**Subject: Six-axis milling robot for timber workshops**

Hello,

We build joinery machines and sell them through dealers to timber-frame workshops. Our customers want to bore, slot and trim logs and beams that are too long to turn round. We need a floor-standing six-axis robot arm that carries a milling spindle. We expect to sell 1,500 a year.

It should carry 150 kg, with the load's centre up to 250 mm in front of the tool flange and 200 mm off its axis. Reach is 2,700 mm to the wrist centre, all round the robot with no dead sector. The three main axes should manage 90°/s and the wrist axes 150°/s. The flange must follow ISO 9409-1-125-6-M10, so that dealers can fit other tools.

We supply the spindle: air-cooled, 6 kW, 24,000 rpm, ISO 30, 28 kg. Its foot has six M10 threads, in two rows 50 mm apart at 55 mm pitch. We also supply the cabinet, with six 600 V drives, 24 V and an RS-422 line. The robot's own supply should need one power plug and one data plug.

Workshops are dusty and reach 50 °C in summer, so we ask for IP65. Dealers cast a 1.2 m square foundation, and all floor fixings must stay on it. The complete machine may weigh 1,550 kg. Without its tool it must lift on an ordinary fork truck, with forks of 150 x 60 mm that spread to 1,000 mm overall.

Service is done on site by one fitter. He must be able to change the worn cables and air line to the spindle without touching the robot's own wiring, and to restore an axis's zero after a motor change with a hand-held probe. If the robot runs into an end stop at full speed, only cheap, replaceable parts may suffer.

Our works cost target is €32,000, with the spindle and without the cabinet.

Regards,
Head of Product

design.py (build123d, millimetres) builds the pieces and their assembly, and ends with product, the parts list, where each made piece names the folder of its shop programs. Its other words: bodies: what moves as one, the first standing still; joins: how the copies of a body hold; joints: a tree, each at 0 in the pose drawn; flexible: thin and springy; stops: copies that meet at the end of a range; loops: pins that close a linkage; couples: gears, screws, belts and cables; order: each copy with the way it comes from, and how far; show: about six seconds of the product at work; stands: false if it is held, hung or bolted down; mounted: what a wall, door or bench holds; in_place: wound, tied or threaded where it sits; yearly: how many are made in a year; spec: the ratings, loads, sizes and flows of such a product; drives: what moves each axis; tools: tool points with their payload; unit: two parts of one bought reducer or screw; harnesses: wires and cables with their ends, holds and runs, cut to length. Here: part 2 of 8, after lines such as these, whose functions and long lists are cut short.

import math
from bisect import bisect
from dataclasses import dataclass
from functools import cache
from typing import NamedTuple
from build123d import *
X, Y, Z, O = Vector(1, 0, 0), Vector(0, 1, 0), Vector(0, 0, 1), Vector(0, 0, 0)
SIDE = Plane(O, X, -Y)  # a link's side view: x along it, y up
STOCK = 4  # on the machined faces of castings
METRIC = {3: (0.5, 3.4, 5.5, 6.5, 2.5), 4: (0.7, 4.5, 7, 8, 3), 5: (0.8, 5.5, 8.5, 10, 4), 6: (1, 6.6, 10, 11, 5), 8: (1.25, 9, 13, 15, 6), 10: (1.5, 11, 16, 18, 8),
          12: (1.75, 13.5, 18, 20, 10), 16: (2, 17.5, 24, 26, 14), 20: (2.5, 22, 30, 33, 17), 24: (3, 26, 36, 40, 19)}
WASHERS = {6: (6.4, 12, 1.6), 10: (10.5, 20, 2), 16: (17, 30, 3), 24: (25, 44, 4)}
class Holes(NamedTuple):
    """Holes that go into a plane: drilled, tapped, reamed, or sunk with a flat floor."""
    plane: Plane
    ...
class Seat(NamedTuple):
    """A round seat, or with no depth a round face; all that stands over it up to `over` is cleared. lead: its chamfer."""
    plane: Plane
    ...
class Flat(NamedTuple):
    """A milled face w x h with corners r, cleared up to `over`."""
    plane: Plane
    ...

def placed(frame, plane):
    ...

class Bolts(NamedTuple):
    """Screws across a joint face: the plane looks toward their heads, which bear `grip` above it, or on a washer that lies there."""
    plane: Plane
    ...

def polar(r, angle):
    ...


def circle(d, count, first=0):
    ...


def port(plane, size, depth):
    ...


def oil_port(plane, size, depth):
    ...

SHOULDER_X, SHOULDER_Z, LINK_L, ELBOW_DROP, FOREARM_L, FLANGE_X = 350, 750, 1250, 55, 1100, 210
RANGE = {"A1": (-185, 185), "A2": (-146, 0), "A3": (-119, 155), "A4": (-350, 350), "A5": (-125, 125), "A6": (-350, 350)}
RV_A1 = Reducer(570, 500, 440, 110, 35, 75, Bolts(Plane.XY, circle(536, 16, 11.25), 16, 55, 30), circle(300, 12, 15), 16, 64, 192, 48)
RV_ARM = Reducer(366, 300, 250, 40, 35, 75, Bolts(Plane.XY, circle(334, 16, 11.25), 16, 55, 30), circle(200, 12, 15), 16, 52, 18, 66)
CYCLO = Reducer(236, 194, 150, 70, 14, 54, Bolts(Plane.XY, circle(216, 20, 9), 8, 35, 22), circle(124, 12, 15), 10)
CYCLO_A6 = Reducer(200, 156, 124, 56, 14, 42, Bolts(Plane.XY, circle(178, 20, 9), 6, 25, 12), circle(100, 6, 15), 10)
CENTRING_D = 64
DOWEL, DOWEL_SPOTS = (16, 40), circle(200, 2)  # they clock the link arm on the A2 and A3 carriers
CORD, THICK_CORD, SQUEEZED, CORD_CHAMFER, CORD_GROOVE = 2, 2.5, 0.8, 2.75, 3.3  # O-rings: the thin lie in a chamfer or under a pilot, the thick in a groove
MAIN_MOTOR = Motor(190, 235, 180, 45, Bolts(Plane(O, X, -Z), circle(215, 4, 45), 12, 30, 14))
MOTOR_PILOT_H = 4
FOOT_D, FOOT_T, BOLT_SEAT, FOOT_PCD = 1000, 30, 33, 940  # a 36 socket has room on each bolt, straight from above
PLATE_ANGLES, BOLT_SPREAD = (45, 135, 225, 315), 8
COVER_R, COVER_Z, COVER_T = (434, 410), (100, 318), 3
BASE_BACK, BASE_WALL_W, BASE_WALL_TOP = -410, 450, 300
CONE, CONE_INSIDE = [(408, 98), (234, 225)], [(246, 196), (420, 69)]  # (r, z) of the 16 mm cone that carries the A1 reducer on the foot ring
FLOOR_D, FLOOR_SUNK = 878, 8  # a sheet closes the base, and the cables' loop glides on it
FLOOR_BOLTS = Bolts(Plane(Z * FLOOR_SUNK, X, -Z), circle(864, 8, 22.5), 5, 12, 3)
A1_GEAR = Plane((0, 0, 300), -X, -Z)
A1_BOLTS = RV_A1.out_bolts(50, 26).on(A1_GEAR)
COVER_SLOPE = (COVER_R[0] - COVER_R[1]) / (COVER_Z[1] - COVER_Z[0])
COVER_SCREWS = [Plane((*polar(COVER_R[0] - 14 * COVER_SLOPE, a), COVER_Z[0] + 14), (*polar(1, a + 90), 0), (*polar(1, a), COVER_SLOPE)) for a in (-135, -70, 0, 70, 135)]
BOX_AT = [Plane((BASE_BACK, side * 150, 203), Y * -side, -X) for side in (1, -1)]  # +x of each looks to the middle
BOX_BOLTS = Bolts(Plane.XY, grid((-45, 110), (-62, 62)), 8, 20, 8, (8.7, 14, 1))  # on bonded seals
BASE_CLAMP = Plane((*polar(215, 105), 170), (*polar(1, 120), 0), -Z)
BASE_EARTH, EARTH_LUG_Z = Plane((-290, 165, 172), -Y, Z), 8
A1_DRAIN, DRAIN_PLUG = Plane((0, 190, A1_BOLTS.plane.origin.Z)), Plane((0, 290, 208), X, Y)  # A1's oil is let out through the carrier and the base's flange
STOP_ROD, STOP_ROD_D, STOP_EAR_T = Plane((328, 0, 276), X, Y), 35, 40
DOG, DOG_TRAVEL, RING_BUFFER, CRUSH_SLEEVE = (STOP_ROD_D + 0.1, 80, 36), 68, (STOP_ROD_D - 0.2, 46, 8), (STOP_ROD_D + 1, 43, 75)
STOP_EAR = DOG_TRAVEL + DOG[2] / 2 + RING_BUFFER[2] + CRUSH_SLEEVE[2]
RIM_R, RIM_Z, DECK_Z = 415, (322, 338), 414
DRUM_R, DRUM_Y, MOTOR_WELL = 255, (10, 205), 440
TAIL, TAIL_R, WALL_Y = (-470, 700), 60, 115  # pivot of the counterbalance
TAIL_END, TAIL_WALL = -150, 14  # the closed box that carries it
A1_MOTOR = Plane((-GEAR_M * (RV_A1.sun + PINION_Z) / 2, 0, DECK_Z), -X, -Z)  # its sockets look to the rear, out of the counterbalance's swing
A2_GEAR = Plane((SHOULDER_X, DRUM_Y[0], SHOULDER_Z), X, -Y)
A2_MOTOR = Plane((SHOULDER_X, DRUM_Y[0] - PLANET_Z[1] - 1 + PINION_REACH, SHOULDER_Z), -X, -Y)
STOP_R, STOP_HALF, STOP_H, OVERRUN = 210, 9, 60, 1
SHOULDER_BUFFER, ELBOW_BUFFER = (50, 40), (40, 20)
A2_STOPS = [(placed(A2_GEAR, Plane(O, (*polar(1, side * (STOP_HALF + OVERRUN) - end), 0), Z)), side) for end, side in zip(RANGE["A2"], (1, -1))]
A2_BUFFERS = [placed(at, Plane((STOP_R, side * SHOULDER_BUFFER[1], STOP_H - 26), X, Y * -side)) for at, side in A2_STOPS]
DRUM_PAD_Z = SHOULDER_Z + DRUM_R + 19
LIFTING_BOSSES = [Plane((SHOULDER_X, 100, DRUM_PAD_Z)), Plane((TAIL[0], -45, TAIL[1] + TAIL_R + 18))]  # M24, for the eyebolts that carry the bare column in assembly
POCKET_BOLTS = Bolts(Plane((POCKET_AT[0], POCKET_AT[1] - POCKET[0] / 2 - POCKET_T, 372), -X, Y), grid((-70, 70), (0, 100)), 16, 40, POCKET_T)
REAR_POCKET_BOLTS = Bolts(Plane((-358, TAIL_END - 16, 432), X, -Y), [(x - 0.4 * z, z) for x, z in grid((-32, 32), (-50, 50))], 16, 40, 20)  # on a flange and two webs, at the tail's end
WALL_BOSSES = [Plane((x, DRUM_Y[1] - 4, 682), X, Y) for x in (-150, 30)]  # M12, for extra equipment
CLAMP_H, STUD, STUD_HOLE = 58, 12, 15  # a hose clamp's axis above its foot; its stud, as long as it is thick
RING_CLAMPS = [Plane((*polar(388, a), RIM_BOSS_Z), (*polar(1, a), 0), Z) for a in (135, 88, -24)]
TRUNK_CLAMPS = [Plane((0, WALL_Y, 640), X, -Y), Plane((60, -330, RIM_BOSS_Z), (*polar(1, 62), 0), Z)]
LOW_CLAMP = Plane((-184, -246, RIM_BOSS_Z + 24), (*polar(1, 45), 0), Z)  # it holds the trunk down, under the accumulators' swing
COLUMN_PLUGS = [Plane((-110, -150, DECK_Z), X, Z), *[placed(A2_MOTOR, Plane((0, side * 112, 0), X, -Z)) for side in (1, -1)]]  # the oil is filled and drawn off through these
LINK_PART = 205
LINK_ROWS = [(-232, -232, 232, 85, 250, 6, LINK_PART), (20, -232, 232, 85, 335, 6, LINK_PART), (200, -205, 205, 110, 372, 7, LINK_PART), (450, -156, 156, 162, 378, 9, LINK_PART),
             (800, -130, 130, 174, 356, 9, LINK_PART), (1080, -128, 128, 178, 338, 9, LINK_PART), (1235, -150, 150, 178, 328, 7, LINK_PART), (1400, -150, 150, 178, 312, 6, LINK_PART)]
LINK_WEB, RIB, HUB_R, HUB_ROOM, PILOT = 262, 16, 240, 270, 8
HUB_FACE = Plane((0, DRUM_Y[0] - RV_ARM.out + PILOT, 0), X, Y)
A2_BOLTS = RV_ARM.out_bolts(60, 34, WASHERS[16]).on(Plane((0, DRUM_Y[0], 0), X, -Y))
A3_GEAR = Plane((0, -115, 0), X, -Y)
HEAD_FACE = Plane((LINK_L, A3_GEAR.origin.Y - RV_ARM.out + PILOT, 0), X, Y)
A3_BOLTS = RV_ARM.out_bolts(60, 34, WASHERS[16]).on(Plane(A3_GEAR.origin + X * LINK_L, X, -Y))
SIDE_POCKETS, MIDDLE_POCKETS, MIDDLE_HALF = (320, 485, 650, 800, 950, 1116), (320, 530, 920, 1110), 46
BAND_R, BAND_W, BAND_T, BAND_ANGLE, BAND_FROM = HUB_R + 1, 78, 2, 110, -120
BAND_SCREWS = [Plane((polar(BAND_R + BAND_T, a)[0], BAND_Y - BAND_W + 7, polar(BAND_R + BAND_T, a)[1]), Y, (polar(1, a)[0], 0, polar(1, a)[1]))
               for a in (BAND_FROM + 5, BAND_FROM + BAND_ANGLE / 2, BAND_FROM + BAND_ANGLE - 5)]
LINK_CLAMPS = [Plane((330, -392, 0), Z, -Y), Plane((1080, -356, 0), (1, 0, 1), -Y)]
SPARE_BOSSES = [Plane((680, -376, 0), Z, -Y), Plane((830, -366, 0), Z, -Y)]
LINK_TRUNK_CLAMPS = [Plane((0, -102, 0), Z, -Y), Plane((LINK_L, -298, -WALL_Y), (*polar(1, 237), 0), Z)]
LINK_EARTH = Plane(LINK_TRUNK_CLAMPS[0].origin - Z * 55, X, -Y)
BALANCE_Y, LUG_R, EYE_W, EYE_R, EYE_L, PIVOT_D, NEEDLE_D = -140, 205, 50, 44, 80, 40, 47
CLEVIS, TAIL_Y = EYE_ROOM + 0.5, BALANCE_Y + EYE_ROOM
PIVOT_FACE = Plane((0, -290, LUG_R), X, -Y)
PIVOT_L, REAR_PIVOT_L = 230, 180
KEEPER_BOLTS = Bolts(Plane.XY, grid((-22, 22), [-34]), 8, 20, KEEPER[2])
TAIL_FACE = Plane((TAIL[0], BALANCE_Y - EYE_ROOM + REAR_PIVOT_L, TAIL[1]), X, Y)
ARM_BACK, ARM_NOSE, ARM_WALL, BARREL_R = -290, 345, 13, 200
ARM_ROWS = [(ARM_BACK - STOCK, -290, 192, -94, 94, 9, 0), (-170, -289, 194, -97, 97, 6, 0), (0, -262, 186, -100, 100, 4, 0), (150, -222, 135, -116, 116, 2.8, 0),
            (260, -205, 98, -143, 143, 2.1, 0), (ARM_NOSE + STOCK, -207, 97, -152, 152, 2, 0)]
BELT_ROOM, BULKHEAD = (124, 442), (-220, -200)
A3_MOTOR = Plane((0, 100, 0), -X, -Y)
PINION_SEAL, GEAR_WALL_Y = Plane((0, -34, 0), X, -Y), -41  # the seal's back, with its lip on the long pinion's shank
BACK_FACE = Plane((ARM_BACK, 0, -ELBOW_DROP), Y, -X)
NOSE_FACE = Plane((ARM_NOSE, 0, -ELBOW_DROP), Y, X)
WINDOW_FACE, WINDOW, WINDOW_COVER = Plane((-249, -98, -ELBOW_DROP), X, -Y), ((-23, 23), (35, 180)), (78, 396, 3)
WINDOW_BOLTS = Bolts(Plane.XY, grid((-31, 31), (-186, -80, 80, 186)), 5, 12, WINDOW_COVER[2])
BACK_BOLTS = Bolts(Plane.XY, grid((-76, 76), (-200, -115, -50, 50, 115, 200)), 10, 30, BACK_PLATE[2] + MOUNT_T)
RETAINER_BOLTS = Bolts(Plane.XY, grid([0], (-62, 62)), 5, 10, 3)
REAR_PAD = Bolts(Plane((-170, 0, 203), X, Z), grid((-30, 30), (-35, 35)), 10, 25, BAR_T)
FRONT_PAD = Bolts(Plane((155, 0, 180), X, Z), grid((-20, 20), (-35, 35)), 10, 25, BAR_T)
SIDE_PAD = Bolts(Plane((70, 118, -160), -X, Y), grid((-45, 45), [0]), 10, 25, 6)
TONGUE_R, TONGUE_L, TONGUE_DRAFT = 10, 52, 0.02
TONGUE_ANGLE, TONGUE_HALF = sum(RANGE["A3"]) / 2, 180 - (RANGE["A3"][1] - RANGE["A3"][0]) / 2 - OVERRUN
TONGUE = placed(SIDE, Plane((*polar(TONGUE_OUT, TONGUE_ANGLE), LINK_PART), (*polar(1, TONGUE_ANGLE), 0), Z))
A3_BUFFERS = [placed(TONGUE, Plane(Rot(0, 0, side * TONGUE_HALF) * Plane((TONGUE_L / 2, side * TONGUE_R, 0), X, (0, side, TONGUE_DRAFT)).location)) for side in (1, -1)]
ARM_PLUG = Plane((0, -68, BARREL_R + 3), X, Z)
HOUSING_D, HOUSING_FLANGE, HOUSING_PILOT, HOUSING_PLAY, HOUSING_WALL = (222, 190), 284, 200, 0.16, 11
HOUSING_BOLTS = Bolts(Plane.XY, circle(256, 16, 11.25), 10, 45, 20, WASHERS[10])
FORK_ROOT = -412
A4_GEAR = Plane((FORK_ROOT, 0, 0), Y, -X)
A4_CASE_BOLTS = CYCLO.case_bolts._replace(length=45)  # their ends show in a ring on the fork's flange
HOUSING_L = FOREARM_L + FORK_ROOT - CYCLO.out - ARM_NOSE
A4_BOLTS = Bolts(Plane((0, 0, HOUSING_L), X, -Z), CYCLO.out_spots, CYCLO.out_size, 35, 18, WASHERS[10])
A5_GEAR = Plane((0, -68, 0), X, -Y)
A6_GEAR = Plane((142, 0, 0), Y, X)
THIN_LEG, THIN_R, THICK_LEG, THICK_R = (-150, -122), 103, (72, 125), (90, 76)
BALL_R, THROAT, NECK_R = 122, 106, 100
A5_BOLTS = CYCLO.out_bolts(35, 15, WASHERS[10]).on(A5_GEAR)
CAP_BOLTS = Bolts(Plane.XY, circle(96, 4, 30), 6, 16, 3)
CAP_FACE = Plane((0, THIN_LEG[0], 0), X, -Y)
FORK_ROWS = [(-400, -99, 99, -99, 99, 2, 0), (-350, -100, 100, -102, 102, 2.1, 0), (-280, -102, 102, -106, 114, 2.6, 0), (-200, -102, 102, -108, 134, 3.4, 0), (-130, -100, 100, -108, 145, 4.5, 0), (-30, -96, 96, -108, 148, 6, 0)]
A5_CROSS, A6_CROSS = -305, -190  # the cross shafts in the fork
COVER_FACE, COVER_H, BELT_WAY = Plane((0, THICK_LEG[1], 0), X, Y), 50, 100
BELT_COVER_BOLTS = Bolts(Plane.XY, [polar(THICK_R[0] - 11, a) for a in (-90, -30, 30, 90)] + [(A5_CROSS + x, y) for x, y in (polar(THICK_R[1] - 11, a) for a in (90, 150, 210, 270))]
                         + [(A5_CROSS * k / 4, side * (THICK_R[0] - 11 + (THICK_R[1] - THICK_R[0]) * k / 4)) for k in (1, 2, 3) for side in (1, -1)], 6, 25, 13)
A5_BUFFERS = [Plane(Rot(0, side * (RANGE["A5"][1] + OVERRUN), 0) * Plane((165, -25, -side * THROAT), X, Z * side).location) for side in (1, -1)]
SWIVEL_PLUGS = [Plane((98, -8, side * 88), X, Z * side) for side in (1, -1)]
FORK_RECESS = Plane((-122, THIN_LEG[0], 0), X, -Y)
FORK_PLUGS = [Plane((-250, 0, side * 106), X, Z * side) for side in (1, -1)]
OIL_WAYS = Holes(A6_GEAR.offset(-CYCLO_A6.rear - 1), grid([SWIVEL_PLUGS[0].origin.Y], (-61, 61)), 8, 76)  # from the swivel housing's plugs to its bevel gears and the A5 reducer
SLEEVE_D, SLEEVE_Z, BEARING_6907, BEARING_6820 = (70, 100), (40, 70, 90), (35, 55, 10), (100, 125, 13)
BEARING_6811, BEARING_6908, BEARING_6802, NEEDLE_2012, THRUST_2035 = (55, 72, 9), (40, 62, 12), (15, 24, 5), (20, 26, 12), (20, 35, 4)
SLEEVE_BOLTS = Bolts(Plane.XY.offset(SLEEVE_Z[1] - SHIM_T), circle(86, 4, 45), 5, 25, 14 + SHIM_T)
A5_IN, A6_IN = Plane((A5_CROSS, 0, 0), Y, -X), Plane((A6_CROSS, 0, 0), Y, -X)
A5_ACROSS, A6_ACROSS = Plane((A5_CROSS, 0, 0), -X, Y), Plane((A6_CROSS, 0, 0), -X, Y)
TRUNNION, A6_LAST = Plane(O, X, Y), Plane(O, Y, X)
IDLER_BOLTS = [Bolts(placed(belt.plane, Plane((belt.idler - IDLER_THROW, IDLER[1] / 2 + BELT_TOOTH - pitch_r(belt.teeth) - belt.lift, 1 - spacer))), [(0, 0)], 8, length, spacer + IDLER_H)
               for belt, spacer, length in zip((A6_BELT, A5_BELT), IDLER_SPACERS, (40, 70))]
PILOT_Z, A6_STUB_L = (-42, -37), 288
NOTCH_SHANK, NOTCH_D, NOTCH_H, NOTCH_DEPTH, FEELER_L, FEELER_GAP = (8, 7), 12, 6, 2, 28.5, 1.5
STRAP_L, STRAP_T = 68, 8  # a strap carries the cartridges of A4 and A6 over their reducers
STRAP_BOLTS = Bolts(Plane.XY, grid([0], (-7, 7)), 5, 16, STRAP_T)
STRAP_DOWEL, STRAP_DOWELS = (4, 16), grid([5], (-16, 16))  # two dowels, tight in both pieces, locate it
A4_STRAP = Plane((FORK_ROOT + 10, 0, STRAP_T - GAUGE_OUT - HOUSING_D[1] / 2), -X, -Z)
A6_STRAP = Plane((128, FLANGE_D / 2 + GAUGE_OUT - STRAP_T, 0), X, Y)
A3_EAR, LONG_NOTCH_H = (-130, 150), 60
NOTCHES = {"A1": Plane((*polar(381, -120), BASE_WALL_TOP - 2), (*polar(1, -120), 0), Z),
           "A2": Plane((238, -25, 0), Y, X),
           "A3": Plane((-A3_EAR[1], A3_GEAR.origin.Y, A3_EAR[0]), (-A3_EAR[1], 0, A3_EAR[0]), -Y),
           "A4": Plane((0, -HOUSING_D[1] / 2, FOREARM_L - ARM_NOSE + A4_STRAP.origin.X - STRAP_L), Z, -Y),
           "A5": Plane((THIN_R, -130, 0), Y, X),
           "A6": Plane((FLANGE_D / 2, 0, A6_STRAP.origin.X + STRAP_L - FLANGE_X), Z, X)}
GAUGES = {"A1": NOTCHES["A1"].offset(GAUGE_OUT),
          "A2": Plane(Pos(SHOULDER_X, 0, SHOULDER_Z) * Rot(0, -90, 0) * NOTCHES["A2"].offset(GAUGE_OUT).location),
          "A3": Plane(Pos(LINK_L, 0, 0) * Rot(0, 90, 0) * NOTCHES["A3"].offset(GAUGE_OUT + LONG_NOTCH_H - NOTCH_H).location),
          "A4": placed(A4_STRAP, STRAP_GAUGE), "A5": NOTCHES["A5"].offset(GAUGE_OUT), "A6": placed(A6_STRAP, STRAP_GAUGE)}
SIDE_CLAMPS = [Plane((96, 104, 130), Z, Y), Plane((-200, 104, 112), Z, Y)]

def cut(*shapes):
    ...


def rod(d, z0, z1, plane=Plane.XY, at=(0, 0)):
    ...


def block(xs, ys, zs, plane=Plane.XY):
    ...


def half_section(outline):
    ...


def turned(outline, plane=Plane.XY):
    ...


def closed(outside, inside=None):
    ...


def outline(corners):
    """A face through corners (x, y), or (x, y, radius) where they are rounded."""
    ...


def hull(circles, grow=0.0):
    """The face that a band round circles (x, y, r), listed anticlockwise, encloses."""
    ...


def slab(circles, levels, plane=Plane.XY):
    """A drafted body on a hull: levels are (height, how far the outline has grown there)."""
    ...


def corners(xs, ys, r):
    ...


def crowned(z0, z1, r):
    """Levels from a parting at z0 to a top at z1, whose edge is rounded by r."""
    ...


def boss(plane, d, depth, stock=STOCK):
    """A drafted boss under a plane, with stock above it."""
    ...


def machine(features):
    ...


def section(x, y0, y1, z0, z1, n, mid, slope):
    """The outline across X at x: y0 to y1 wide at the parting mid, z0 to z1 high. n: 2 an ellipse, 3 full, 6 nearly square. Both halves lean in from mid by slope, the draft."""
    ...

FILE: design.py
def rounded(row, depth):
    """Rows that close an end over depth, as a barrel about z that narrows at its tip."""
    x, y0, y1, z0, z1, n, mid = row
    y, shares = (y0 + y1) / 2, (0.12, 0.2, 0.3, 0.4, 0.5, 0.6, 0.7, 0.8, 0.87, 0.93, 0.97, 0.99, 1)
    return [(x + depth * (1 - math.sqrt(1 - f * f)), y + (y0 - y) * f, y + (y1 - y) * f, *(mid + (z - mid) * (1 - 1.3 * (1 - f) ** 4) for z in (z0, z1)), n, mid) for f in shares]


def even(rows):
    """Rows at even steps, on curves that pass through the given ones and never overshoot them."""
    gaps = [math.hypot(b[0] - a[0], max(abs(v - u) for u, v in zip(a[1:5], b[1:5]))) for a, b in zip(rows, rows[1:])]
    rates = [[(v - u) / h for u, v in zip(a, b)] for a, b, h in zip(rows, rows[1:], gaps)]
    slopes = [rates[0], *([2 * p * q / (p + q) if p * q > 0 else 0 for p, q in zip(a, b)] for a, b in zip(rates, rates[1:])), rates[-1]]
    out, count = [], min(max(round(sum(gaps) / 15), 20), 40)
    for i in range(count):
        s, k = i * sum(gaps) / (count - 1), 0
        while k < len(gaps) - 1 and s > gaps[k]:
            s, k = s - gaps[k], k + 1
        t, h = s / gaps[k], gaps[k]
        out.append([(1 + 2 * t) * (1 - t) ** 2 * a + t * (1 - t) ** 2 * h * p + t * t * (3 - 2 * t) * b + t * t * (t - 1) * h * q for a, b, p, q in zip(rows[k], rows[k + 1], slopes[k], slopes[k + 1])])
    return out


def rates(rows):
    """How fast each row's four edges move along X."""
    return [[(b[i] - a[i]) / (b[0] - a[0]) for i in range(1, 5)] for a, b in zip(rows[:1] + rows[:-1], rows[1:] + rows[-1:])]


def body(rows, wall=0, start=0, end=0, draft=1.5):
    """A smooth solid along a link through rows (x, y0, y1, z0, z1, n, mid), seen from the side. start, end: over what depth that end is rounded. With wall: the room inside."""
    rows = [(row[0], *(edge + way * wall * math.hypot(1, rate) for edge, rate, way in zip(row[1:5], moves, (1, -1, 1, -1))), *row[5:]) for row, moves in zip(rows, rates(rows))]
    rows = even((rounded(rows[0], start) if start else rows[:1]) + rows[1:-1] + (rounded(rows[-1], -end)[::-1] if end else rows[-1:]))
    steep = [min(math.hypot(1, max(abs(moves[0]), abs(moves[1]))), 4) for moves in rates(rows)]
    return Solid.make_loft([SIDE * section(*row, math.tan(math.radians(draft)) * s) for row, s in zip(rows, steep)])


# Castings: each has its outer body, the room that cores leave in it, and its machined features

def spot(planes, size, depth, d=40, over=2 * STOCK, tap=port):
    return [feature for plane in planes for feature in (Seat(plane, d, over=over), tap(plane, size, depth))]


def notch_hole(axis):
    return Holes(NOTCHES[axis], [(0, 0)], NOTCH_SHANK[0], NOTCH_SHANK[1] + 1, "reamed")


def strap_seat(at):
    return [Seat(at, 56), STRAP_BOLTS.on(at).tapped(), Holes(at, STRAP_DOWELS, STRAP_DOWEL[0], STRAP_DOWEL[1] - STRAP_T + 0.5, "reamed")]


def gauge_hole(axis, wall):
    return port(GAUGES[axis], 12, wall)


FOOT_BOLTS = Bolts(Plane.XY, [polar(FOOT_PCD / 2, a + side * BOLT_SPREAD) for a in PLATE_ANGLES for side in (-1, 1)], 24, 60, BOLT_SEAT, WASHERS[24])
BASE_TOP = Plane.XY.offset(A1_BOLTS.plane.origin.Z + 6)
BASE_DRAINS = Holes(Plane.XY.offset(114), circle(780, 4, 45), 8, 30)  # they also hold the casting on the mill

BASE_CUTS = [Seat(Plane(O, X, -Z), FOOT_D + 10), Seat(Plane(O, X, -Z), FLOOR_D + 2, FLOOR_SUNK), FLOOR_BOLTS.tapped(FLOOR_BOLTS.length), A1_BOLTS.sunk(8), A1_BOLTS.clear(12), Seat(BASE_TOP, 490), Seat(BASE_TOP, RV_A1.carrier, 6, 1),
             *[Seat(Plane((*at, BOLT_SEAT)), 48) for at in FOOT_BOLTS.spots], FOOT_BOLTS.clear(), Holes(Plane.XY.offset(BOLT_SEAT + 3), [polar(FOOT_PCD / 2, a) for a in PLATE_ANGLES], 20, BOLT_SEAT + 4),
             *spot([BASE_CLAMP], STUD, STUD_HOLE, 50), *spot([BASE_EARTH], 6, 11),
             Flat(Plane((BASE_BACK, 0, 215), Y, -X), BASE_WALL_W + 70, 222, 55), *[BOX_BOLTS.on(at).tapped() for at in BOX_AT],
             *[port(at.offset(-COVER_T), 6, 11) for at in COVER_SCREWS], Seat(NOTCHES["A1"], 50), notch_hole("A1"),
             Seat(A1_DRAIN, 24, SQUEEZED * CORD, over=1), Holes(A1_DRAIN, [(0, 0)], 8, 18), *spot([DRAIN_PLUG], 16, 16, 56, tap=oil_port), Holes(DRAIN_PLUG, [(0, 0)], 10, 106),
             *[Holes(Plane(STOP_ROD.origin + Y * side * (STOP_EAR + STOP_EAR_T + 1), X, Y * side), [(0, 0)], STOP_ROD_D, STOP_EAR_T + 4, "reamed") for side in (1, -1)]]


def base_hollow():
    return turned(closed([(848, -STOCK), *[(2 * r + 6, z + 3) for r, z in CONE_INSIDE[::-1]]]))


@cache
def base_body():
    foot, ledge, top = FOOT_D / 2, COVER_R[0] - COVER_T - 0.6, BASE_TOP.origin.Z + STOCK
    x, z, web = STOP_ROD.origin.X, STOP_ROD.origin.Z, STOP_ROD.origin.Z - DOG[1] / 2 - 6
    with BuildPart() as part:
        with BuildSketch(Plane.XZ):  # foot ring, ledge for the cover, cone and flange
            add(outline([(424, -STOCK), (foot, -STOCK), (foot - 2, FOOT_T, 8), (COVER_R[0] + 8, COVER_Z[0], 5), (ledge, COVER_Z[0]), (ledge - 26 * COVER_SLOPE, COVER_Z[0] + 26),
                         (410, COVER_Z[0] + 26), (*CONE[0], 8), (*CONE[1], 6), (CONE[1][0] - 0.5, top), (122, top), (120, CONE_INSIDE[0][1]), *[(*p, 20) for p in CONE_INSIDE]]))
        revolve(axis=Axis.Z)
        add([boss(BASE_CLAMP, 36, 30), boss(BASE_EARTH, 24, 32)])
        for a in [a + side * 4 for a in PLATE_ANGLES for side in (-1, 1)]:  # recesses for the foot bolts
            cut(Rot(0, 0, a) * slab(corners((COVER_R[0] + 1, foot + 40), (-70, 70), 25), [(BOLT_SEAT + 3, -1.5), (COVER_Z[0] + 6, 0)]))
        cut(block((-foot, BASE_BACK - 4), (-foot, foot), (COVER_Z[0] + 12, top)))
        standing = [slab(corners((BASE_BACK - 8, BASE_BACK + 24), (-BASE_WALL_W / 2, BASE_WALL_W / 2), 10), [(45, 0.5), (BASE_WALL_TOP, -4)]),  # wall for the boxes
                    slab(corners((-18, 18), (236, DRAIN_PLUG.origin.Y + STOCK), 4), [(172, 1), (DRAIN_PLUG.origin.Z + 18, 0)]),
                    slab(corners((-18, 9), (-10, 10), 5), [(-195, 4), (STOCK, 0)], NOTCHES["A1"]),
                    slab(corners((x - 10, x + 10), (-STOP_EAR - 10, STOP_EAR + 10), 4), [(110, 2), (web, 0)])]  # the stop's web
        back, crown = STOP_EAR + STOP_EAR_T, A1_GEAR.origin.Z
        ear = slab(corners((x - 56, x + 34), (STOP_EAR + 0.5, back), 5), [(105, 3), (z, 0), (crown, -0.5)])
        for (x0, x1), height, toe in (((x - 52, x - 28), crown - 1, 258), ((x - 12, x + 16), z - 24, 244)):  # two buttresses behind each ear
            levels = ((105, corners((x0 - 3, x1 + 3), (back - 14, toe), 4)), (height, corners((x0, x1), (back - 10, back + 16), 4)))
            ear += Solid.make_loft([(Pos(0, 0, level) * hull(plan)).outer_wire() for level, plan in levels], ruled=True)
        flare = lambda level, start, near, far: Wire.make_polygon([(x + w, y, level) for w, y in ((-near, start), (near, start), (far, STOP_EAR + 6), (-far, STOP_EAR + 6))])
        for levels in (((108, 30, 11, 31), (web, 31, 9, 29)), ((web - 2, STOP_EAR - 34, 19, 26), (z - 30, STOP_EAR - 1, 24, 25))):  # the web flares into each ear, and ramps up to it
            ear += Solid.make_loft([flare(*level) for level in levels], ruled=True)
        ear &= turned(closed(cover_cone(*COVER_Z, COVER_T + 3)))
        standing += [ear, ear.mirror(Plane.XZ)]
        add([shape - base_hollow() for shape in standing])
    return part.part


def base_room():
    """The cables' way through the rear wall and the cone."""
    wall = Plane((BASE_BACK, 0, BOX_AT[0].origin.Z), Y, X)
    return [slab(corners((-105, 105), (-42, 42), 30), [(-45, 0), (40, 0)], wall), slab(corners((-345, -228), (-70, 110), 45), [(110, 0), (224, 2)]) - rod(2 * CONE[1][0] + 8, 0, 300)]


def make_base():
    with BuildPart() as part:
        add(base_body())
        cut(*base_room())
        machine([BASE_DRAINS, *BASE_CUTS])
    return part.part


def reducer_seat(reducer, at, face, gear_room):
    return [Seat(at, face, over=12), Seat(at, reducer.body, reducer.rear + 1, CORD_CHAMFER), *gear_room, reducer.case_bolts.on(at).tapped()]


def motor_seat(at, face, over=2 * STOCK):
    bolts = MAIN_MOTOR.bolts.on(at)
    return [Seat(bolts.plane, face, over=over), Seat(bolts.plane, MAIN_MOTOR.pilot, MOTOR_PILOT_H + SQUEEZED * CORD, 1), bolts.tapped()]


DECK = Plane.XY.offset(DECK_Z)
RIM_BOSSES = [*RING_CLAMPS, TRUNK_CLAMPS[1]]
RIM_HOLES = Holes(Plane.XY.offset(RIM_Z[1]), circle(790, 4, 40), 8, RIM_Z[1] - RIM_Z[0] + 1)  # they hold the casting on the mill
COLUMN_CUTS = [*reducer_seat(RV_A1, A1_GEAR, 600, []), Flat(MAIN_MOTOR.bolts.on(A1_MOTOR).plane, 204, 204, 8), *motor_seat(A1_MOTOR, 0)[1:],
               Seat(DECK, 130), Seat(DECK, 120, 12, 1), Seat(DECK, 108, 40),
               *reducer_seat(RV_ARM, A2_GEAR, RV_ARM.flange + 10, []), *motor_seat(A2_MOTOR, 290),
               *[port(at, 10, 14) for at in A2_BUFFERS], *[oil_port(at, 16, 30) for at in COLUMN_PLUGS[1:]], *[port(at, 24, 40) for at in LIFTING_BOSSES],
               Seat(GAUGES["A1"], 28), gauge_hole("A1", 13), gauge_hole("A2", 27),
               *[port(at, STUD, STUD_HOLE) for at in RIM_BOSSES], *spot(TRUNK_CLAMPS[:1], STUD, 20, 50), *spot(COLUMN_PLUGS[:1], 16, 30, tap=oil_port),
               Seat(Plane((TAIL[0], TAIL_Y, TAIL[1]), X, -Y), 110), Seat(TAIL_FACE, 130), Holes(TAIL_FACE, [(0, 0)], PIVOT_D, TAIL_FACE.origin.Y - TAIL_Y + 1, "reamed"),
               KEEPER_BOLTS.on(TAIL_FACE).tapped(), Flat(placed(POCKET_BOLTS.plane, Plane((0, 60, 0))), 260, 170), POCKET_BOLTS.tapped(),
               Flat(placed(REAR_POCKET_BOLTS.plane, Plane((-12, 62, 0))), 250, 270), REAR_POCKET_BOLTS.tapped(), *[port(at, STUD, STUD_HOLE) for at in (*WALL_BOSSES, LOW_CLAMP)]]


@cache
def column_body():
    drum, tail, floor = (SHOULDER_X, SHOULDER_Z, DRUM_R), (-410, 560, 55), RIM_Z[0] + 4
    wall = [(-346, floor + 20, 20), (150, floor + 20, 20), (300, 790, 180), tail]
    box = [(-352, floor + 24, 21), (-296, floor + 24, 21), (*tail[:2], tail[2] - 4)]
    past = math.radians(RANGE["A1"][1] + OVERRUN - 180)
    with BuildPart() as part:
        with BuildSketch(Plane.XZ):  # rim, and the hump over the A1 gears
            add(outline([(0, A1_GEAR.origin.Z - STOCK), (288, A1_GEAR.origin.Z - STOCK), (290, RIM_Z[0], 6), (RIM_R, RIM_Z[0], 5), (RIM_R, RIM_Z[1], 7), (286, RIM_Z[1], 12),
                         (268, DECK_Z - 14, 30), (0, DECK_Z - 14)]))
        revolve(axis=Axis.Z)
        add(slab([(95, floor + 22, 20), (262, floor + 22, 20), drum], crowned(-110, -DRUM_Y[0] - 2, 6)[:0:-1] + crowned(-110, -DRUM_Y[1], 14), SIDE))  # cheek and shoulder drum
        flank = [(-r, (DOG_TRAVEL - DOG[2] / 2 - r * math.sin(past)) / math.cos(past)) for r in (280, 370)]
        add(Solid.extrude(Pos(0, 0, A1_GEAR.origin.Z + 2) * outline([flank[0], (*flank[1], 4), (flank[1][0], -flank[1][1], 4), (flank[0][0], -flank[0][1])]), Z * 24))  # lug for A1's stop
        add([boss(A2_GEAR, RV_ARM.flange + 2, 6), boss(LIFTING_BOSSES[1], 52, 30, 0)])
        add(slab(corners((SHOULDER_X - 27, SHOULDER_X + 27), (-46, 128), 20), [(DRUM_PAD_Z - 26, 1), (DRUM_PAD_Z, 0)]))  # pad on the drum
        for at, side in A2_STOPS:
            lug = outline([(STOP_R + x, side * (SHOULDER_BUFFER[1] + y), 3) for x, y in ((-24, 0), (24, 0), (12, 42), (-38, 42))])
            add(at.offset(-6).location * Solid.extrude(lug, Z * (STOP_H + 6)))
        add(slab(wall, crowned(-WALL_Y - 3, -DRUM_Y[1] + 12, 8), SIDE))  # side wall, back to the tail
        add(slab(box, crowned(-WALL_Y - 10, -TAIL_END, 10), SIDE))  # tail, and the pad for the rear pocket
        add(slab(box, [(-TAIL_END - 30, -10), (-TAIL_END - 12, 3), (STOCK - REAR_POCKET_BOLTS.plane.origin.Y, 2)], SIDE))
        add(slab([(-405, 545, 34), (*TAIL, TAIL_R)], crowned(-TAIL_FACE.origin.Y - STOCK, -TAIL_Y - 16, 10), SIDE))
        add(slab([(-325, floor + 17, 12), (-190, floor + 17, 12), (-190, 384, 12), (-325, 384, 12)], crowned(0, -TAIL_END - TAIL_WALL, 5), SIDE))  # its foot, tied to the hump
        add(boss(Plane((TAIL[0], TAIL_Y, TAIL[1]), X, -Y), 90, 20))
        add(slab(corners((A1_MOTOR.origin.X - 99, A1_MOTOR.origin.X + 99), (-99, 99), 26), [(DECK_Z - 30, 2), (DECK_Z + STOCK, 0)]))
        add([boss(DECK, 144, 20), boss(COLUMN_PLUGS[0], 34, 20), boss(TRUNK_CLAMPS[0], 40, 10)])
        add(slab([(0, 0, 20), (36, 0, 20)], [(-36, 1), (0, 0)], LOW_CLAMP))
        add([boss(at, 38, 12, 0) for at in RIM_BOSSES])
        add(slab(corners((-100, 100), (-42, 24), 10), [(-40, 2), (STOCK, 0)], POCKET_BOLTS.plane))
        cut(turned([(0, STOCK), (280, STOCK), (300, -14), (MOTOR_WELL, -14, 14), (MOTOR_WELL + 24, 120), (0, 120)], MAIN_MOTOR.bolts.on(A2_MOTOR).plane))  # well for the A2 motor
        cut(rod(32, -20, 100, SIDE, (-448, 645)))  # it cores out the tail's lug
        for pocket in ([(-170, 705, 14), (60, 705, 14), (70, 830, 14)], [(-320, 570, 14), (55, 570, 14), (55, 660, 14), (-255, 660, 14)], [(-280, 435, 14), (50, 435, 14), (55, 525, 14), (-312, 525, 14)]):
            cut(slab(pocket, [(-WALL_Y - 19, -2), (-DRUM_Y[1], 0)], SIDE))  # between the side wall's ribs
        add([slab([(x, 20, 10), (x, top, 17)], [(-166, 3), (STOCK, 0)], POCKET_BOLTS.plane) for x, top in POCKET_BOLTS.spots if top])  # ribs for the pocket's upper screws
        add([boss(at, 30, 70, 0) for at in WALL_BOSSES])
    return part.part


def column_room():
    a1 = turned(closed([(RV_A1.body - 2 * STOCK, 50), (RV_A1.body - 2 * STOCK, -64), (466, -82)]), A1_GEAR)
    a2 = turned([(0, 50), (RV_ARM.body - 2 * STOCK, 50), (RV_ARM.body - 2 * STOCK, -40), (366, -40), (390, -24), (476, -24, 8), (476, -68, 8), (270, -68), (250, -64), (0, -64)], A2_GEAR)
    neck = slab([(112, 432, 18), (290, 432, 18), (350, 478, 18), (114, 545, 18)], [(-DRUM_Y[0] - 16, 0), (-DRUM_Y[1] + 14, 0)], SIDE) + rod(44, 20, 120, Plane((0, 70, 470), Y, X))
    neck += [slab([(116, 500, 16), (200, 500, 16), (108, 640, 14)], [(-100, 0), (-DRUM_Y[1] + 20, 0)], SIDE), slab([(232, 160, 20), (260, 100, 14)], [(358, 0), (430, 0)])]
    tail = slab([(-333, 374, 27), (-408, 555, 33)], [(-TAIL_END - TAIL_WALL - 4, -4), (-DRUM_Y[1] - 40, 0)], SIDE)
    return [a1 + rod(100, -160, -60, A1_GEAR) + rod(64, -45, 50, A1_MOTOR), a2 + rod(64, -150, -50, A2_GEAR), neck, tail, rod(PIVOT_D - 2 * STOCK, -50, 150, SIDE, TAIL)]


def make_column():
    with BuildPart() as part:
        add(column_body())
        for room in column_room():
            cut(room)
        machine([RIM_HOLES, *COLUMN_CUTS])
    return part.part


LINK_CUTS = [Seat(HUB_FACE, RV_ARM.body + 30), Flat(placed(HUB_FACE, Plane((10 - HUB_R, 0, 0))), 70, 100, 34, 12),
             Seat(HUB_FACE, RV_ARM.carrier, PILOT, 1), Seat(HEAD_FACE, 312, over=12), Seat(HEAD_FACE, RV_ARM.carrier, PILOT, 1),
             A2_BOLTS.sunk(8), A3_BOLTS.sunk(8), *[Holes(at.offset(-PILOT), RV_ARM.out_spots, METRIC[RV_ARM.out_size][1], A2_BOLTS.grip + 1) for at in (HUB_FACE, HEAD_FACE)],
             *[Holes(at.offset(-PILOT), DOWEL_SPOTS, DOWEL[0], DOWEL[1] / 2 + 2, "reamed") for at in (HUB_FACE, HEAD_FACE)],
             Seat(PIVOT_FACE, 128, over=70), Holes(PIVOT_FACE, [(0, 0)], PIVOT_D, PIVOT_L + 9, "reamed"), KEEPER_BOLTS.on(PIVOT_FACE).tapped(),
             *spot(LINK_CLAMPS + SPARE_BOSSES, STUD, STUD_HOLE, 60), *spot(LINK_TRUNK_CLAMPS[:1], STUD, STUD_HOLE), *spot([LINK_EARTH], 6, 11), port(Plane(LINK_TRUNK_CLAMPS[1].origin - Z * 34, X, -Z), STUD, 35),
             *[port(at.offset(-BAND_T), 6, 12) for at in BAND_SCREWS], notch_hole("A2"), gauge_hole("A3", 25)]


def link_edge(x):
    """Half the link arm's height at x."""
    k = bisect([row[0] for row in LINK_ROWS], x)
    a, b = LINK_ROWS[k - 1], LINK_ROWS[k]
    return a[2] + (b[2] - a[2]) * (x - a[0]) / (b[0] - a[0])


@cache
def link_arm_body():
    r, levels = 14, [(LINK_WEB - RIB, -8), (LINK_WEB - RIB - 5, -3), (60, 4)]
    with BuildPart() as part:
        add(body(LINK_ROWS, start=LINK_ROWS[0][2], end=LINK_ROWS[-1][2]))
        add(turned(closed([(2 * HUB_R, STOCK), (2 * HUB_R + 2, -26), (2 * HUB_R - 40, -50), (2 * HUB_R - 60, -110)]), HUB_FACE))
        add(boss(HEAD_FACE, 284, 16, 6))
        add(slab([(*polar(STOP_R + out, side * (STOP_HALF - 1.5)), 6) for out, side in ((-15, -1), (20, -1), (20, 1), (-15, 1))], [(-2, 0), (STOP_H, -1.5)], HUB_FACE))  # stop lug
        add(boss(NOTCHES["A2"], 16, 10, 0))
        add(slab([(LINK_L + A3_EAR[0], 116, 18), (LINK_L + A3_EAR[0], A3_EAR[1], 13)], [(181, -1), (LINK_PART, 0)], SIDE))  # ear for the A3 cartridge
        add(turned(closed([(100, -HUB_FACE.origin.Y - STOCK, 4), (112, LINK_PART), (100, 300)]), Plane((0, 0, LUG_R), X, -Y)))  # lug for the counterbalance
        add([boss(at, 46, 30) for at in LINK_CLAMPS] + [boss(at, 30, 20) for at in SPARE_BOSSES])
        pockets = [corners((a + RIB / 2, b - RIB / 2), (-MIDDLE_HALF, MIDDLE_HALF), 22) for a, b in zip(MIDDLE_POCKETS, MIDDLE_POCKETS[1:])]
        for a, b in zip(SIDE_POCKETS, SIDE_POCKETS[1:]):
            a, b, inner = a + RIB / 2 + r, b - RIB / 2 - r, MIDDLE_HALF + RIB + r
            pocket = [(a, inner, r), (b, inner, r), (b, link_edge(b) - 28 - r, r), (a, link_edge(a) - 28 - r, r)]
            pockets += [pocket, [(x, -y, r) for x, y, _ in pocket[::-1]]]
        cut(*[slab(pocket, levels, SIDE) for pocket in pockets])
    return part.part


def link_arm_room():
    """The two hubs' hollows, open outward, and the hollow shell between them, which is the cables' channel."""
    rows = [(x, -half, half, inner, outer, 5, (inner + outer) / 2) for x, half, inner, outer in (
        (-206, 204, 108, 232), (20, 204, 108, 312), (200, 178, 134, 348), (262, 164, 152, 354), (312, 150, LINK_WEB - 12, 356), (450, 124, LINK_WEB, 358), (800, 98, LINK_WEB, 340), (1080, 98, LINK_WEB, 322), (1200, 116, LINK_WEB - 30, 312))]
    well = [(-20, 0, HUB_ROOM / 2), (80, -90, 50), (80, 90, 50)]
    hub = slab(well, [(104, -12), (114, -2), (430, 8)], SIDE) + block((60, 200), (-335, -LINK_WEB), (-70, 70))
    ramp, sides = [(-250, 110, 10), (-85, 160, 10), (-85, 200, 10), (-250, 200, 10)], [(-BALANCE_Y + side * CLEVIS, 0) for side in (-1, 1)]  # room for the piston rod with the arm level
    walls = [slab(well, [(60, 10), (430, 24)], SIDE), rod(124, 60, 430, SIDE, (0, LUG_R)), block((-260, 150), (BALANCE_Y - 45, -60), (134, 260)),
             slab(ramp, [(60, 16), (-BALANCE_Y + 45, 16)], SIDE)]
    shell = body(rows, start=rows[0][2]) + turned([(290, 86), (400, 86, 8), (380, 150), (290, 150)], SIDE) - walls
    head = turned(closed([(232, 229), (238, 232), (246, 390)]), Plane((LINK_L, 0, 0), X, -Y)) - boss(LINK_TRUNK_CLAMPS[1], 36, 12, 0)
    clevis = slab([(-250, 160, 10), (60, 160, 10), (230, 300, 10), (-250, 300, 10)], sides, SIDE) + slab(ramp, sides, SIDE)
    return [shell + hub + head, clevis + turned(closed([(32, 40), (32, 230), (26, 400)]), Plane((0, 0, LUG_R), X, -Y))]


def make_link_arm():
    with BuildPart() as part:
        add(link_arm_body())
        for room in link_arm_room():
            cut(room)
        machine(LINK_CUTS)
    return part.part


GEAR_ROOM = 58
GEAR_FLOOR = A3_GEAR.offset(-GEAR_ROOM)
TUBE_SEAT = Plane((BULKHEAD[0], 0, -ELBOW_DROP), Y, -X)
FOREARM_CUTS = [Seat(A3_GEAR, 2 * BARREL_R, over=12), *reducer_seat(RV_ARM, A3_GEAR, 0, [])[1:], *motor_seat(A3_MOTOR, 262, 24), Seat(NOTCHES["A3"], 40), notch_hole("A3"),
                Seat(GEAR_FLOOR, 47, PINION_SEAL.origin.Y - GEAR_FLOOR.origin.Y, 1), Seat(GEAR_FLOOR, 38, 28),
                *[port(at, 10, 13) for at in A3_BUFFERS],
                Flat(BACK_FACE, 230, 540), BACK_BOLTS.on(BACK_FACE).tapped(), Flat(TUBE_SEAT, 100, 156), RETAINER_BOLTS.on(TUBE_SEAT).tapped(),
                Seat(TUBE_SEAT, BEARING_6811[1], BEARING_6811[2], 0.5), Seat(TUBE_SEAT, 66, 24),
                Flat(WINDOW_FACE, WINDOW_COVER[0] + 14, WINDOW_COVER[1] + 30, r=12), WINDOW_BOLTS.on(WINDOW_FACE).tapped(),
                Seat(NOSE_FACE, 320), Seat(NOSE_FACE, HOUSING_PILOT, 10, 1), HOUSING_BOLTS.on(NOSE_FACE).tapped(),
                Flat(REAR_PAD.plane, 130, 140), REAR_PAD.tapped(), Flat(FRONT_PAD.plane, 130, 140), FRONT_PAD.tapped(), Flat(SIDE_PAD.plane, 170, 70), SIDE_PAD.tapped(),
                *spot(SIDE_CLAMPS, STUD, STUD_HOLE, 50), *spot([ARM_PLUG], 16, 16, tap=oil_port), Holes(ARM_PLUG, [(0, 0)], 10, 75)]


@cache
def forearm_body():
    with BuildPart() as part:
        add(body(ARM_ROWS))
        add(turned(closed([(2 * BARREL_R - 14, STOCK), (2 * BARREL_R, A3_GEAR.origin.Y), (2 * BARREL_R - 10, -165), (2 * BARREL_R - 36, -192), (2 * BARREL_R - 80, -206), (256, -210), (254, -219)]), A3_GEAR))  # elbow barrel
        for pad, depth in ((REAR_PAD, 30), (FRONT_PAD, 72)):
            x, z, half = pad.plane.origin.X, pad.plane.origin.Z, pad.spots[-1][0] + 18
            add(slab(corners((x - half, x + half), (z - depth, z + STOCK + 2), 6), [(-52, -2), (0, 0), (52, -2)], SIDE))
        add(slab(corners((-66, 66), (-20, 20), 12), [(-60, 3), (STOCK, 0)], SIDE_PAD.plane))
        add(slab(corners(*[(-side / 2, side / 2) for side in WINDOW_COVER[:2]], 8), [(-30, 1.5), (STOCK, 0)], WINDOW_FACE))
        nose, lower, upper = (0, 0, TONGUE_R), *[(*polar(TONGUE_L, side * TONGUE_HALF), TONGUE_R) for side in (-1, 1)]
        add(slab([nose, (9, -80, 12), (37, -80, 12), upper], [(-LINK_PART - 20, -6), (-LINK_PART, 5.5), (-37, 2)], TONGUE))  # the stop's buttress, under the link arm
        add(slab([nose, lower, upper], [(z, -z * TONGUE_DRAFT) for z in (-40, 24)], TONGUE))
        add(slab(corners((-19, 19), (BARREL_R - 20, ARM_PLUG.origin.Z + STOCK + 1), 4), [(-8, -3), (0, 0), (17 - ARM_PLUG.origin.Y, -2)], SIDE))
        add([boss(NOTCHES["A3"], 26, -A3_GEAR.origin.Y), *[boss(at, 38, 26) for at in SIDE_CLAMPS]])
    return part.part


def forearm_room():
    rows = [(BULKHEAD[1], *ARM_ROWS[1][1:]), *ARM_ROWS[2:4], (255, -195, 85, -128, 128, 2.1, 0), (ARM_NOSE - 30, -170, 60, -115, 115, 2, 0)]
    inside = body(rows, ARM_WALL) - rod(2 * BARREL_R - 20, A3_GEAR.origin.Y - GEAR_WALL_Y, 40, A3_GEAR) - rod(66, -3, 20, PINION_SEAL) - rod(290, -40, 26, A3_MOTOR) - rod(130, -36, 20, SIDE_PAD.plane)
    belts = slab(corners((-BELT_ROOM[0] / 2, BELT_ROOM[0] / 2), (-BELT_ROOM[1] / 2, BELT_ROOM[1] / 2), 50), [(ARM_BACK - BULKHEAD[0] + STOCK, -2), (50, 0)], BACK_FACE)
    gears = turned(closed([(RV_ARM.body - 2 * STOCK, 50), (RV_ARM.body - 2 * STOCK, -GEAR_ROOM, 8)]), A3_GEAR)
    windows = [slab(corners(WINDOW[0], sorted(side * z for z in WINDOW[1]), 15), [(-55, 0), (30, -2)], WINDOW_FACE) for side in (1, -1)]
    return [inside + rod(HOUSING_PILOT - 12, -50, 60, NOSE_FACE) + rod(58, -30, 10, TUBE_SEAT) + belts + windows + rod(120, -50, 40, A3_MOTOR), gears]


def make_forearm():
    with BuildPart() as part:
        add(forearm_body())
        for room in forearm_room():
            cut(room)
        machine(FOREARM_CUTS)
    return part.part


HOUSING_OUTSIDE = [(HOUSING_PILOT - HOUSING_PLAY, -8, 1), (HOUSING_PILOT - HOUSING_PLAY, 0), (HOUSING_FLANGE, 0, 1), (HOUSING_FLANGE, HOUSING_BOLTS.grip, 1), (HOUSING_D[0], HOUSING_BOLTS.grip, 4),
                   (HOUSING_D[0], 120), (HOUSING_D[1], HOUSING_L - 30), (HOUSING_D[1], HOUSING_L + 4, 1)]
HOUSING_END = Plane.XY.offset(HOUSING_L + 4)
HOUSING_CUTS = [Seat(HOUSING_END, CYCLO.carrier, 4, 0.5), A4_BOLTS._replace(plane=Plane.XY.offset(HOUSING_L - A4_BOLTS.grip)).clear(),
                HOUSING_BOLTS._replace(plane=Plane((0, 0, HOUSING_BOLTS.grip), X, -Z)).clear(), notch_hole("A4")]


def wrist_housing_room():
    mouth, wide, narrow = HOUSING_PILOT - 20, HOUSING_D[0] - 2 * HOUSING_WALL, HOUSING_D[1] - 2 * HOUSING_WALL
    return [turned(closed([(mouth, -60), (mouth, 20), (wide, 45), (wide, 120), (narrow, HOUSING_L - 30), (narrow, HOUSING_L - A4_BOLTS.grip, 5), (80, HOUSING_L - A4_BOLTS.grip), (80, HOUSING_L + 60)]))]


def make_wrist_housing():
    with BuildPart() as part:
        revolve(half_section(closed(HOUSING_OUTSIDE)), Axis.Z)
        cut(*wrist_housing_room())
        machine(HOUSING_CUTS)
    return part.part


def sleeve_seat(at, over):
    """Where a bearing sleeve goes in: its flange's face, its bore and its four threads."""
    face = SLEEVE_BOLTS.on(at).plane
    return [Seat(face, SLEEVE_D[1] + 2, over=over), Seat(face, SLEEVE_D[0], SLEEVE_Z[1] - SLEEVE_Z[0] + 14, 0.5), SLEEVE_BOLTS.on(at).tapped()]


THICK_OUTLINE = [(A5_CROSS, 0, THICK_R[1]), (0, 0, THICK_R[0])]
SUPPORT_Y = SLEEVE_Z[2] - BEARING_6820[2]
LEG_FACE = Flat(Plane((-2, THIN_LEG[1] + 12, -1), X, Z), 236, 24, 110, 10)  # the thin leg's inner face, milled from above and below
FORK_CUTS = [*reducer_seat(CYCLO, A4_GEAR, 250, [])[:-1], A4_CASE_BOLTS.on(A4_GEAR).tapped(), *sleeve_seat(A5_IN, 40),
             Flat(COVER_FACE.shift_origin((A5_CROSS / 2 + 8, THICK_LEG[1], 0)), 486, 200), *sleeve_seat(A5_ACROSS, 60), *sleeve_seat(A6_ACROSS, 60),
             Seat(COVER_FACE, BEARING_6820[1], THICK_LEG[1] - SUPPORT_Y, 1), Seat(COVER_FACE, 118, THICK_LEG[1] - THICK_LEG[0] + 1), BELT_COVER_BOLTS.on(COVER_FACE).tapped(),
             Seat(CAP_FACE, 2 * THIN_R + 6), Seat(CAP_FACE, CENTRING_D, 34, 0.5), A5_BOLTS.sunk(13), A5_BOLTS.clear(6), CAP_BOLTS.on(CAP_FACE).tapped(), Seat(FORK_RECESS, 26, 5),
             *strap_seat(A4_STRAP), notch_hole("A5"),
             LEG_FACE, LEG_FACE._replace(plane=Plane(LEG_FACE.plane.origin + Z * 2, X, -Z)), *spot(FORK_PLUGS, 16, 16, tap=oil_port), *[Holes(at, [(0, 0)], 10, 50) for at in FORK_PLUGS],
             *[port(at, 10, 13) for at in A5_BUFFERS], *spot([bolts.plane for bolts in IDLER_BOLTS], 8, 15, 32)]


@cache
def fork_body():
    with BuildPart() as part:
        add(body(FORK_ROWS))
        add(turned(closed([(CYCLO.flange, STOCK), (CYCLO.flange, -22, 3), (190, -26)]), A4_GEAR))
        add([slab(corners((FORK_ROOT + 0.5, FORK_ROOT + 22), sorted(side * z for z in (-108, A4_STRAP.origin.Z - 3)), 2), [(-23, -0.6), (0, 0), (23, -0.6)], SIDE) for side in (1, -1)])  # pads on the flange
        add(slab([(-85, 0, 58), (0, 0, THIN_R)], crowned(-THIN_LEG[1] - STOCK, -THIN_LEG[0] + 3, 8), SIDE))
        add([Rot(0, side * 110, 0) * slab(corners((THIN_R - 10, THIN_R + 4), (-8, 8), 2), [(-THIN_LEG[1] - STOCK, 0), (-THIN_LEG[0] - 7, -1)], SIDE) for side in (1, -1)])  # lugs on the thin leg's rim
        add(slab(THICK_OUTLINE, [(-THICK_LEG[0] + 12, 2), (-THICK_LEG[1] - STOCK, 0)], SIDE))
    return part.part

def fork_room():
    """The throat in which the swivel housing swings, and the room for the gears and belts."""
    swing = RANGE["A5"][1] + OVERRUN
    far = Vector(260, THROAT).rotate(Axis.Z, swing)
    wedge = outline([(-THROAT / math.sin(math.radians(swing)), 0, 12), (far.X, -far.Y), (140, -far.Y), (140, far.Y), (far.X, far.Y)])
    throat = SIDE.offset(-THICK_LEG[0]).location * Solid.extrude(wedge, Z * (THICK_LEG[0] - THIN_LEG[1] - STOCK))
    neck = [(0, 60), (124, 60), (2 * NECK_R + 8, 120), (2 * NECK_R + 8, 240), (0, 240)]
    throat += [turned(neck, Plane(Rot(0, angle, 0) * A6_LAST.location)) for angle in (swing, -swing)]
    throat -= turned(closed([(SLEEVE_D[1] - 2, SLEEVE_Z[0] + 4), (SLEEVE_D[1] + 22, THICK_LEG[0] + 2)]), A6_ACROSS)  # a collar closes the belt room round the A6 cross shaft's seat
    gears = slab([(A5_CROSS, 0, 62), (-235, 0, 66)], [(-42, -8), (-34, 0), (50, 0), (80, -30)], SIDE) + slab([(-240, 0, 40), (A6_CROSS, 0, 36)], [(-41, 0), (60, 0)], SIDE)
    belts = slab([(A5_CROSS, 0, BELT_WAY / 2), (0, 0, BELT_WAY / 2)], [(-SLEEVE_Z[2], 0), (-THICK_LEG[1] - 40, 2)], SIDE) - [boss(bolts.plane, 24, 10, 3) for bolts in IDLER_BOLTS]
    bores = [rod(SLEEVE_D[0] - 2 * STOCK, 20, 150, at) for at in (A5_IN, A5_ACROSS, A6_ACROSS)]
    return [throat, gears + belts + bores + rod(110, 60, 160, TRUNNION)]


PILOT_SEAT = A6_IN.offset(PILOT_Z[1] + 4)
FORK_PILOT = [Holes(PILOT_SEAT, [(0, 0)], BEARING_6802[1], 4 + BEARING_6802[2], "reamed")]


def make_fork():
    with BuildPart() as part:
        add(fork_body())
        for room in fork_room():
            cut(room)
        machine(FORK_CUTS + FORK_PILOT)
    return part.part


SWIVEL_CUTS = [Seat(A5_GEAR, 244, over=40), *reducer_seat(CYCLO, A5_GEAR, 0, [])[1:], Seat(SLEEVE_BOLTS.on(TRUNNION).plane, 228, over=40), *sleeve_seat(TRUNNION, 0)[1:],
               *reducer_seat(CYCLO_A6, A6_GEAR, 214, []), *sleeve_seat(A6_LAST, 70), Seat(GAUGES["A5"], 40), gauge_hole("A5", 16), *strap_seat(A6_STRAP),
               *spot(SWIVEL_PLUGS, 16, 16, tap=oil_port), *[Holes(at, [(0, 0)], 10, 64) for at in SWIVEL_PLUGS], OIL_WAYS]
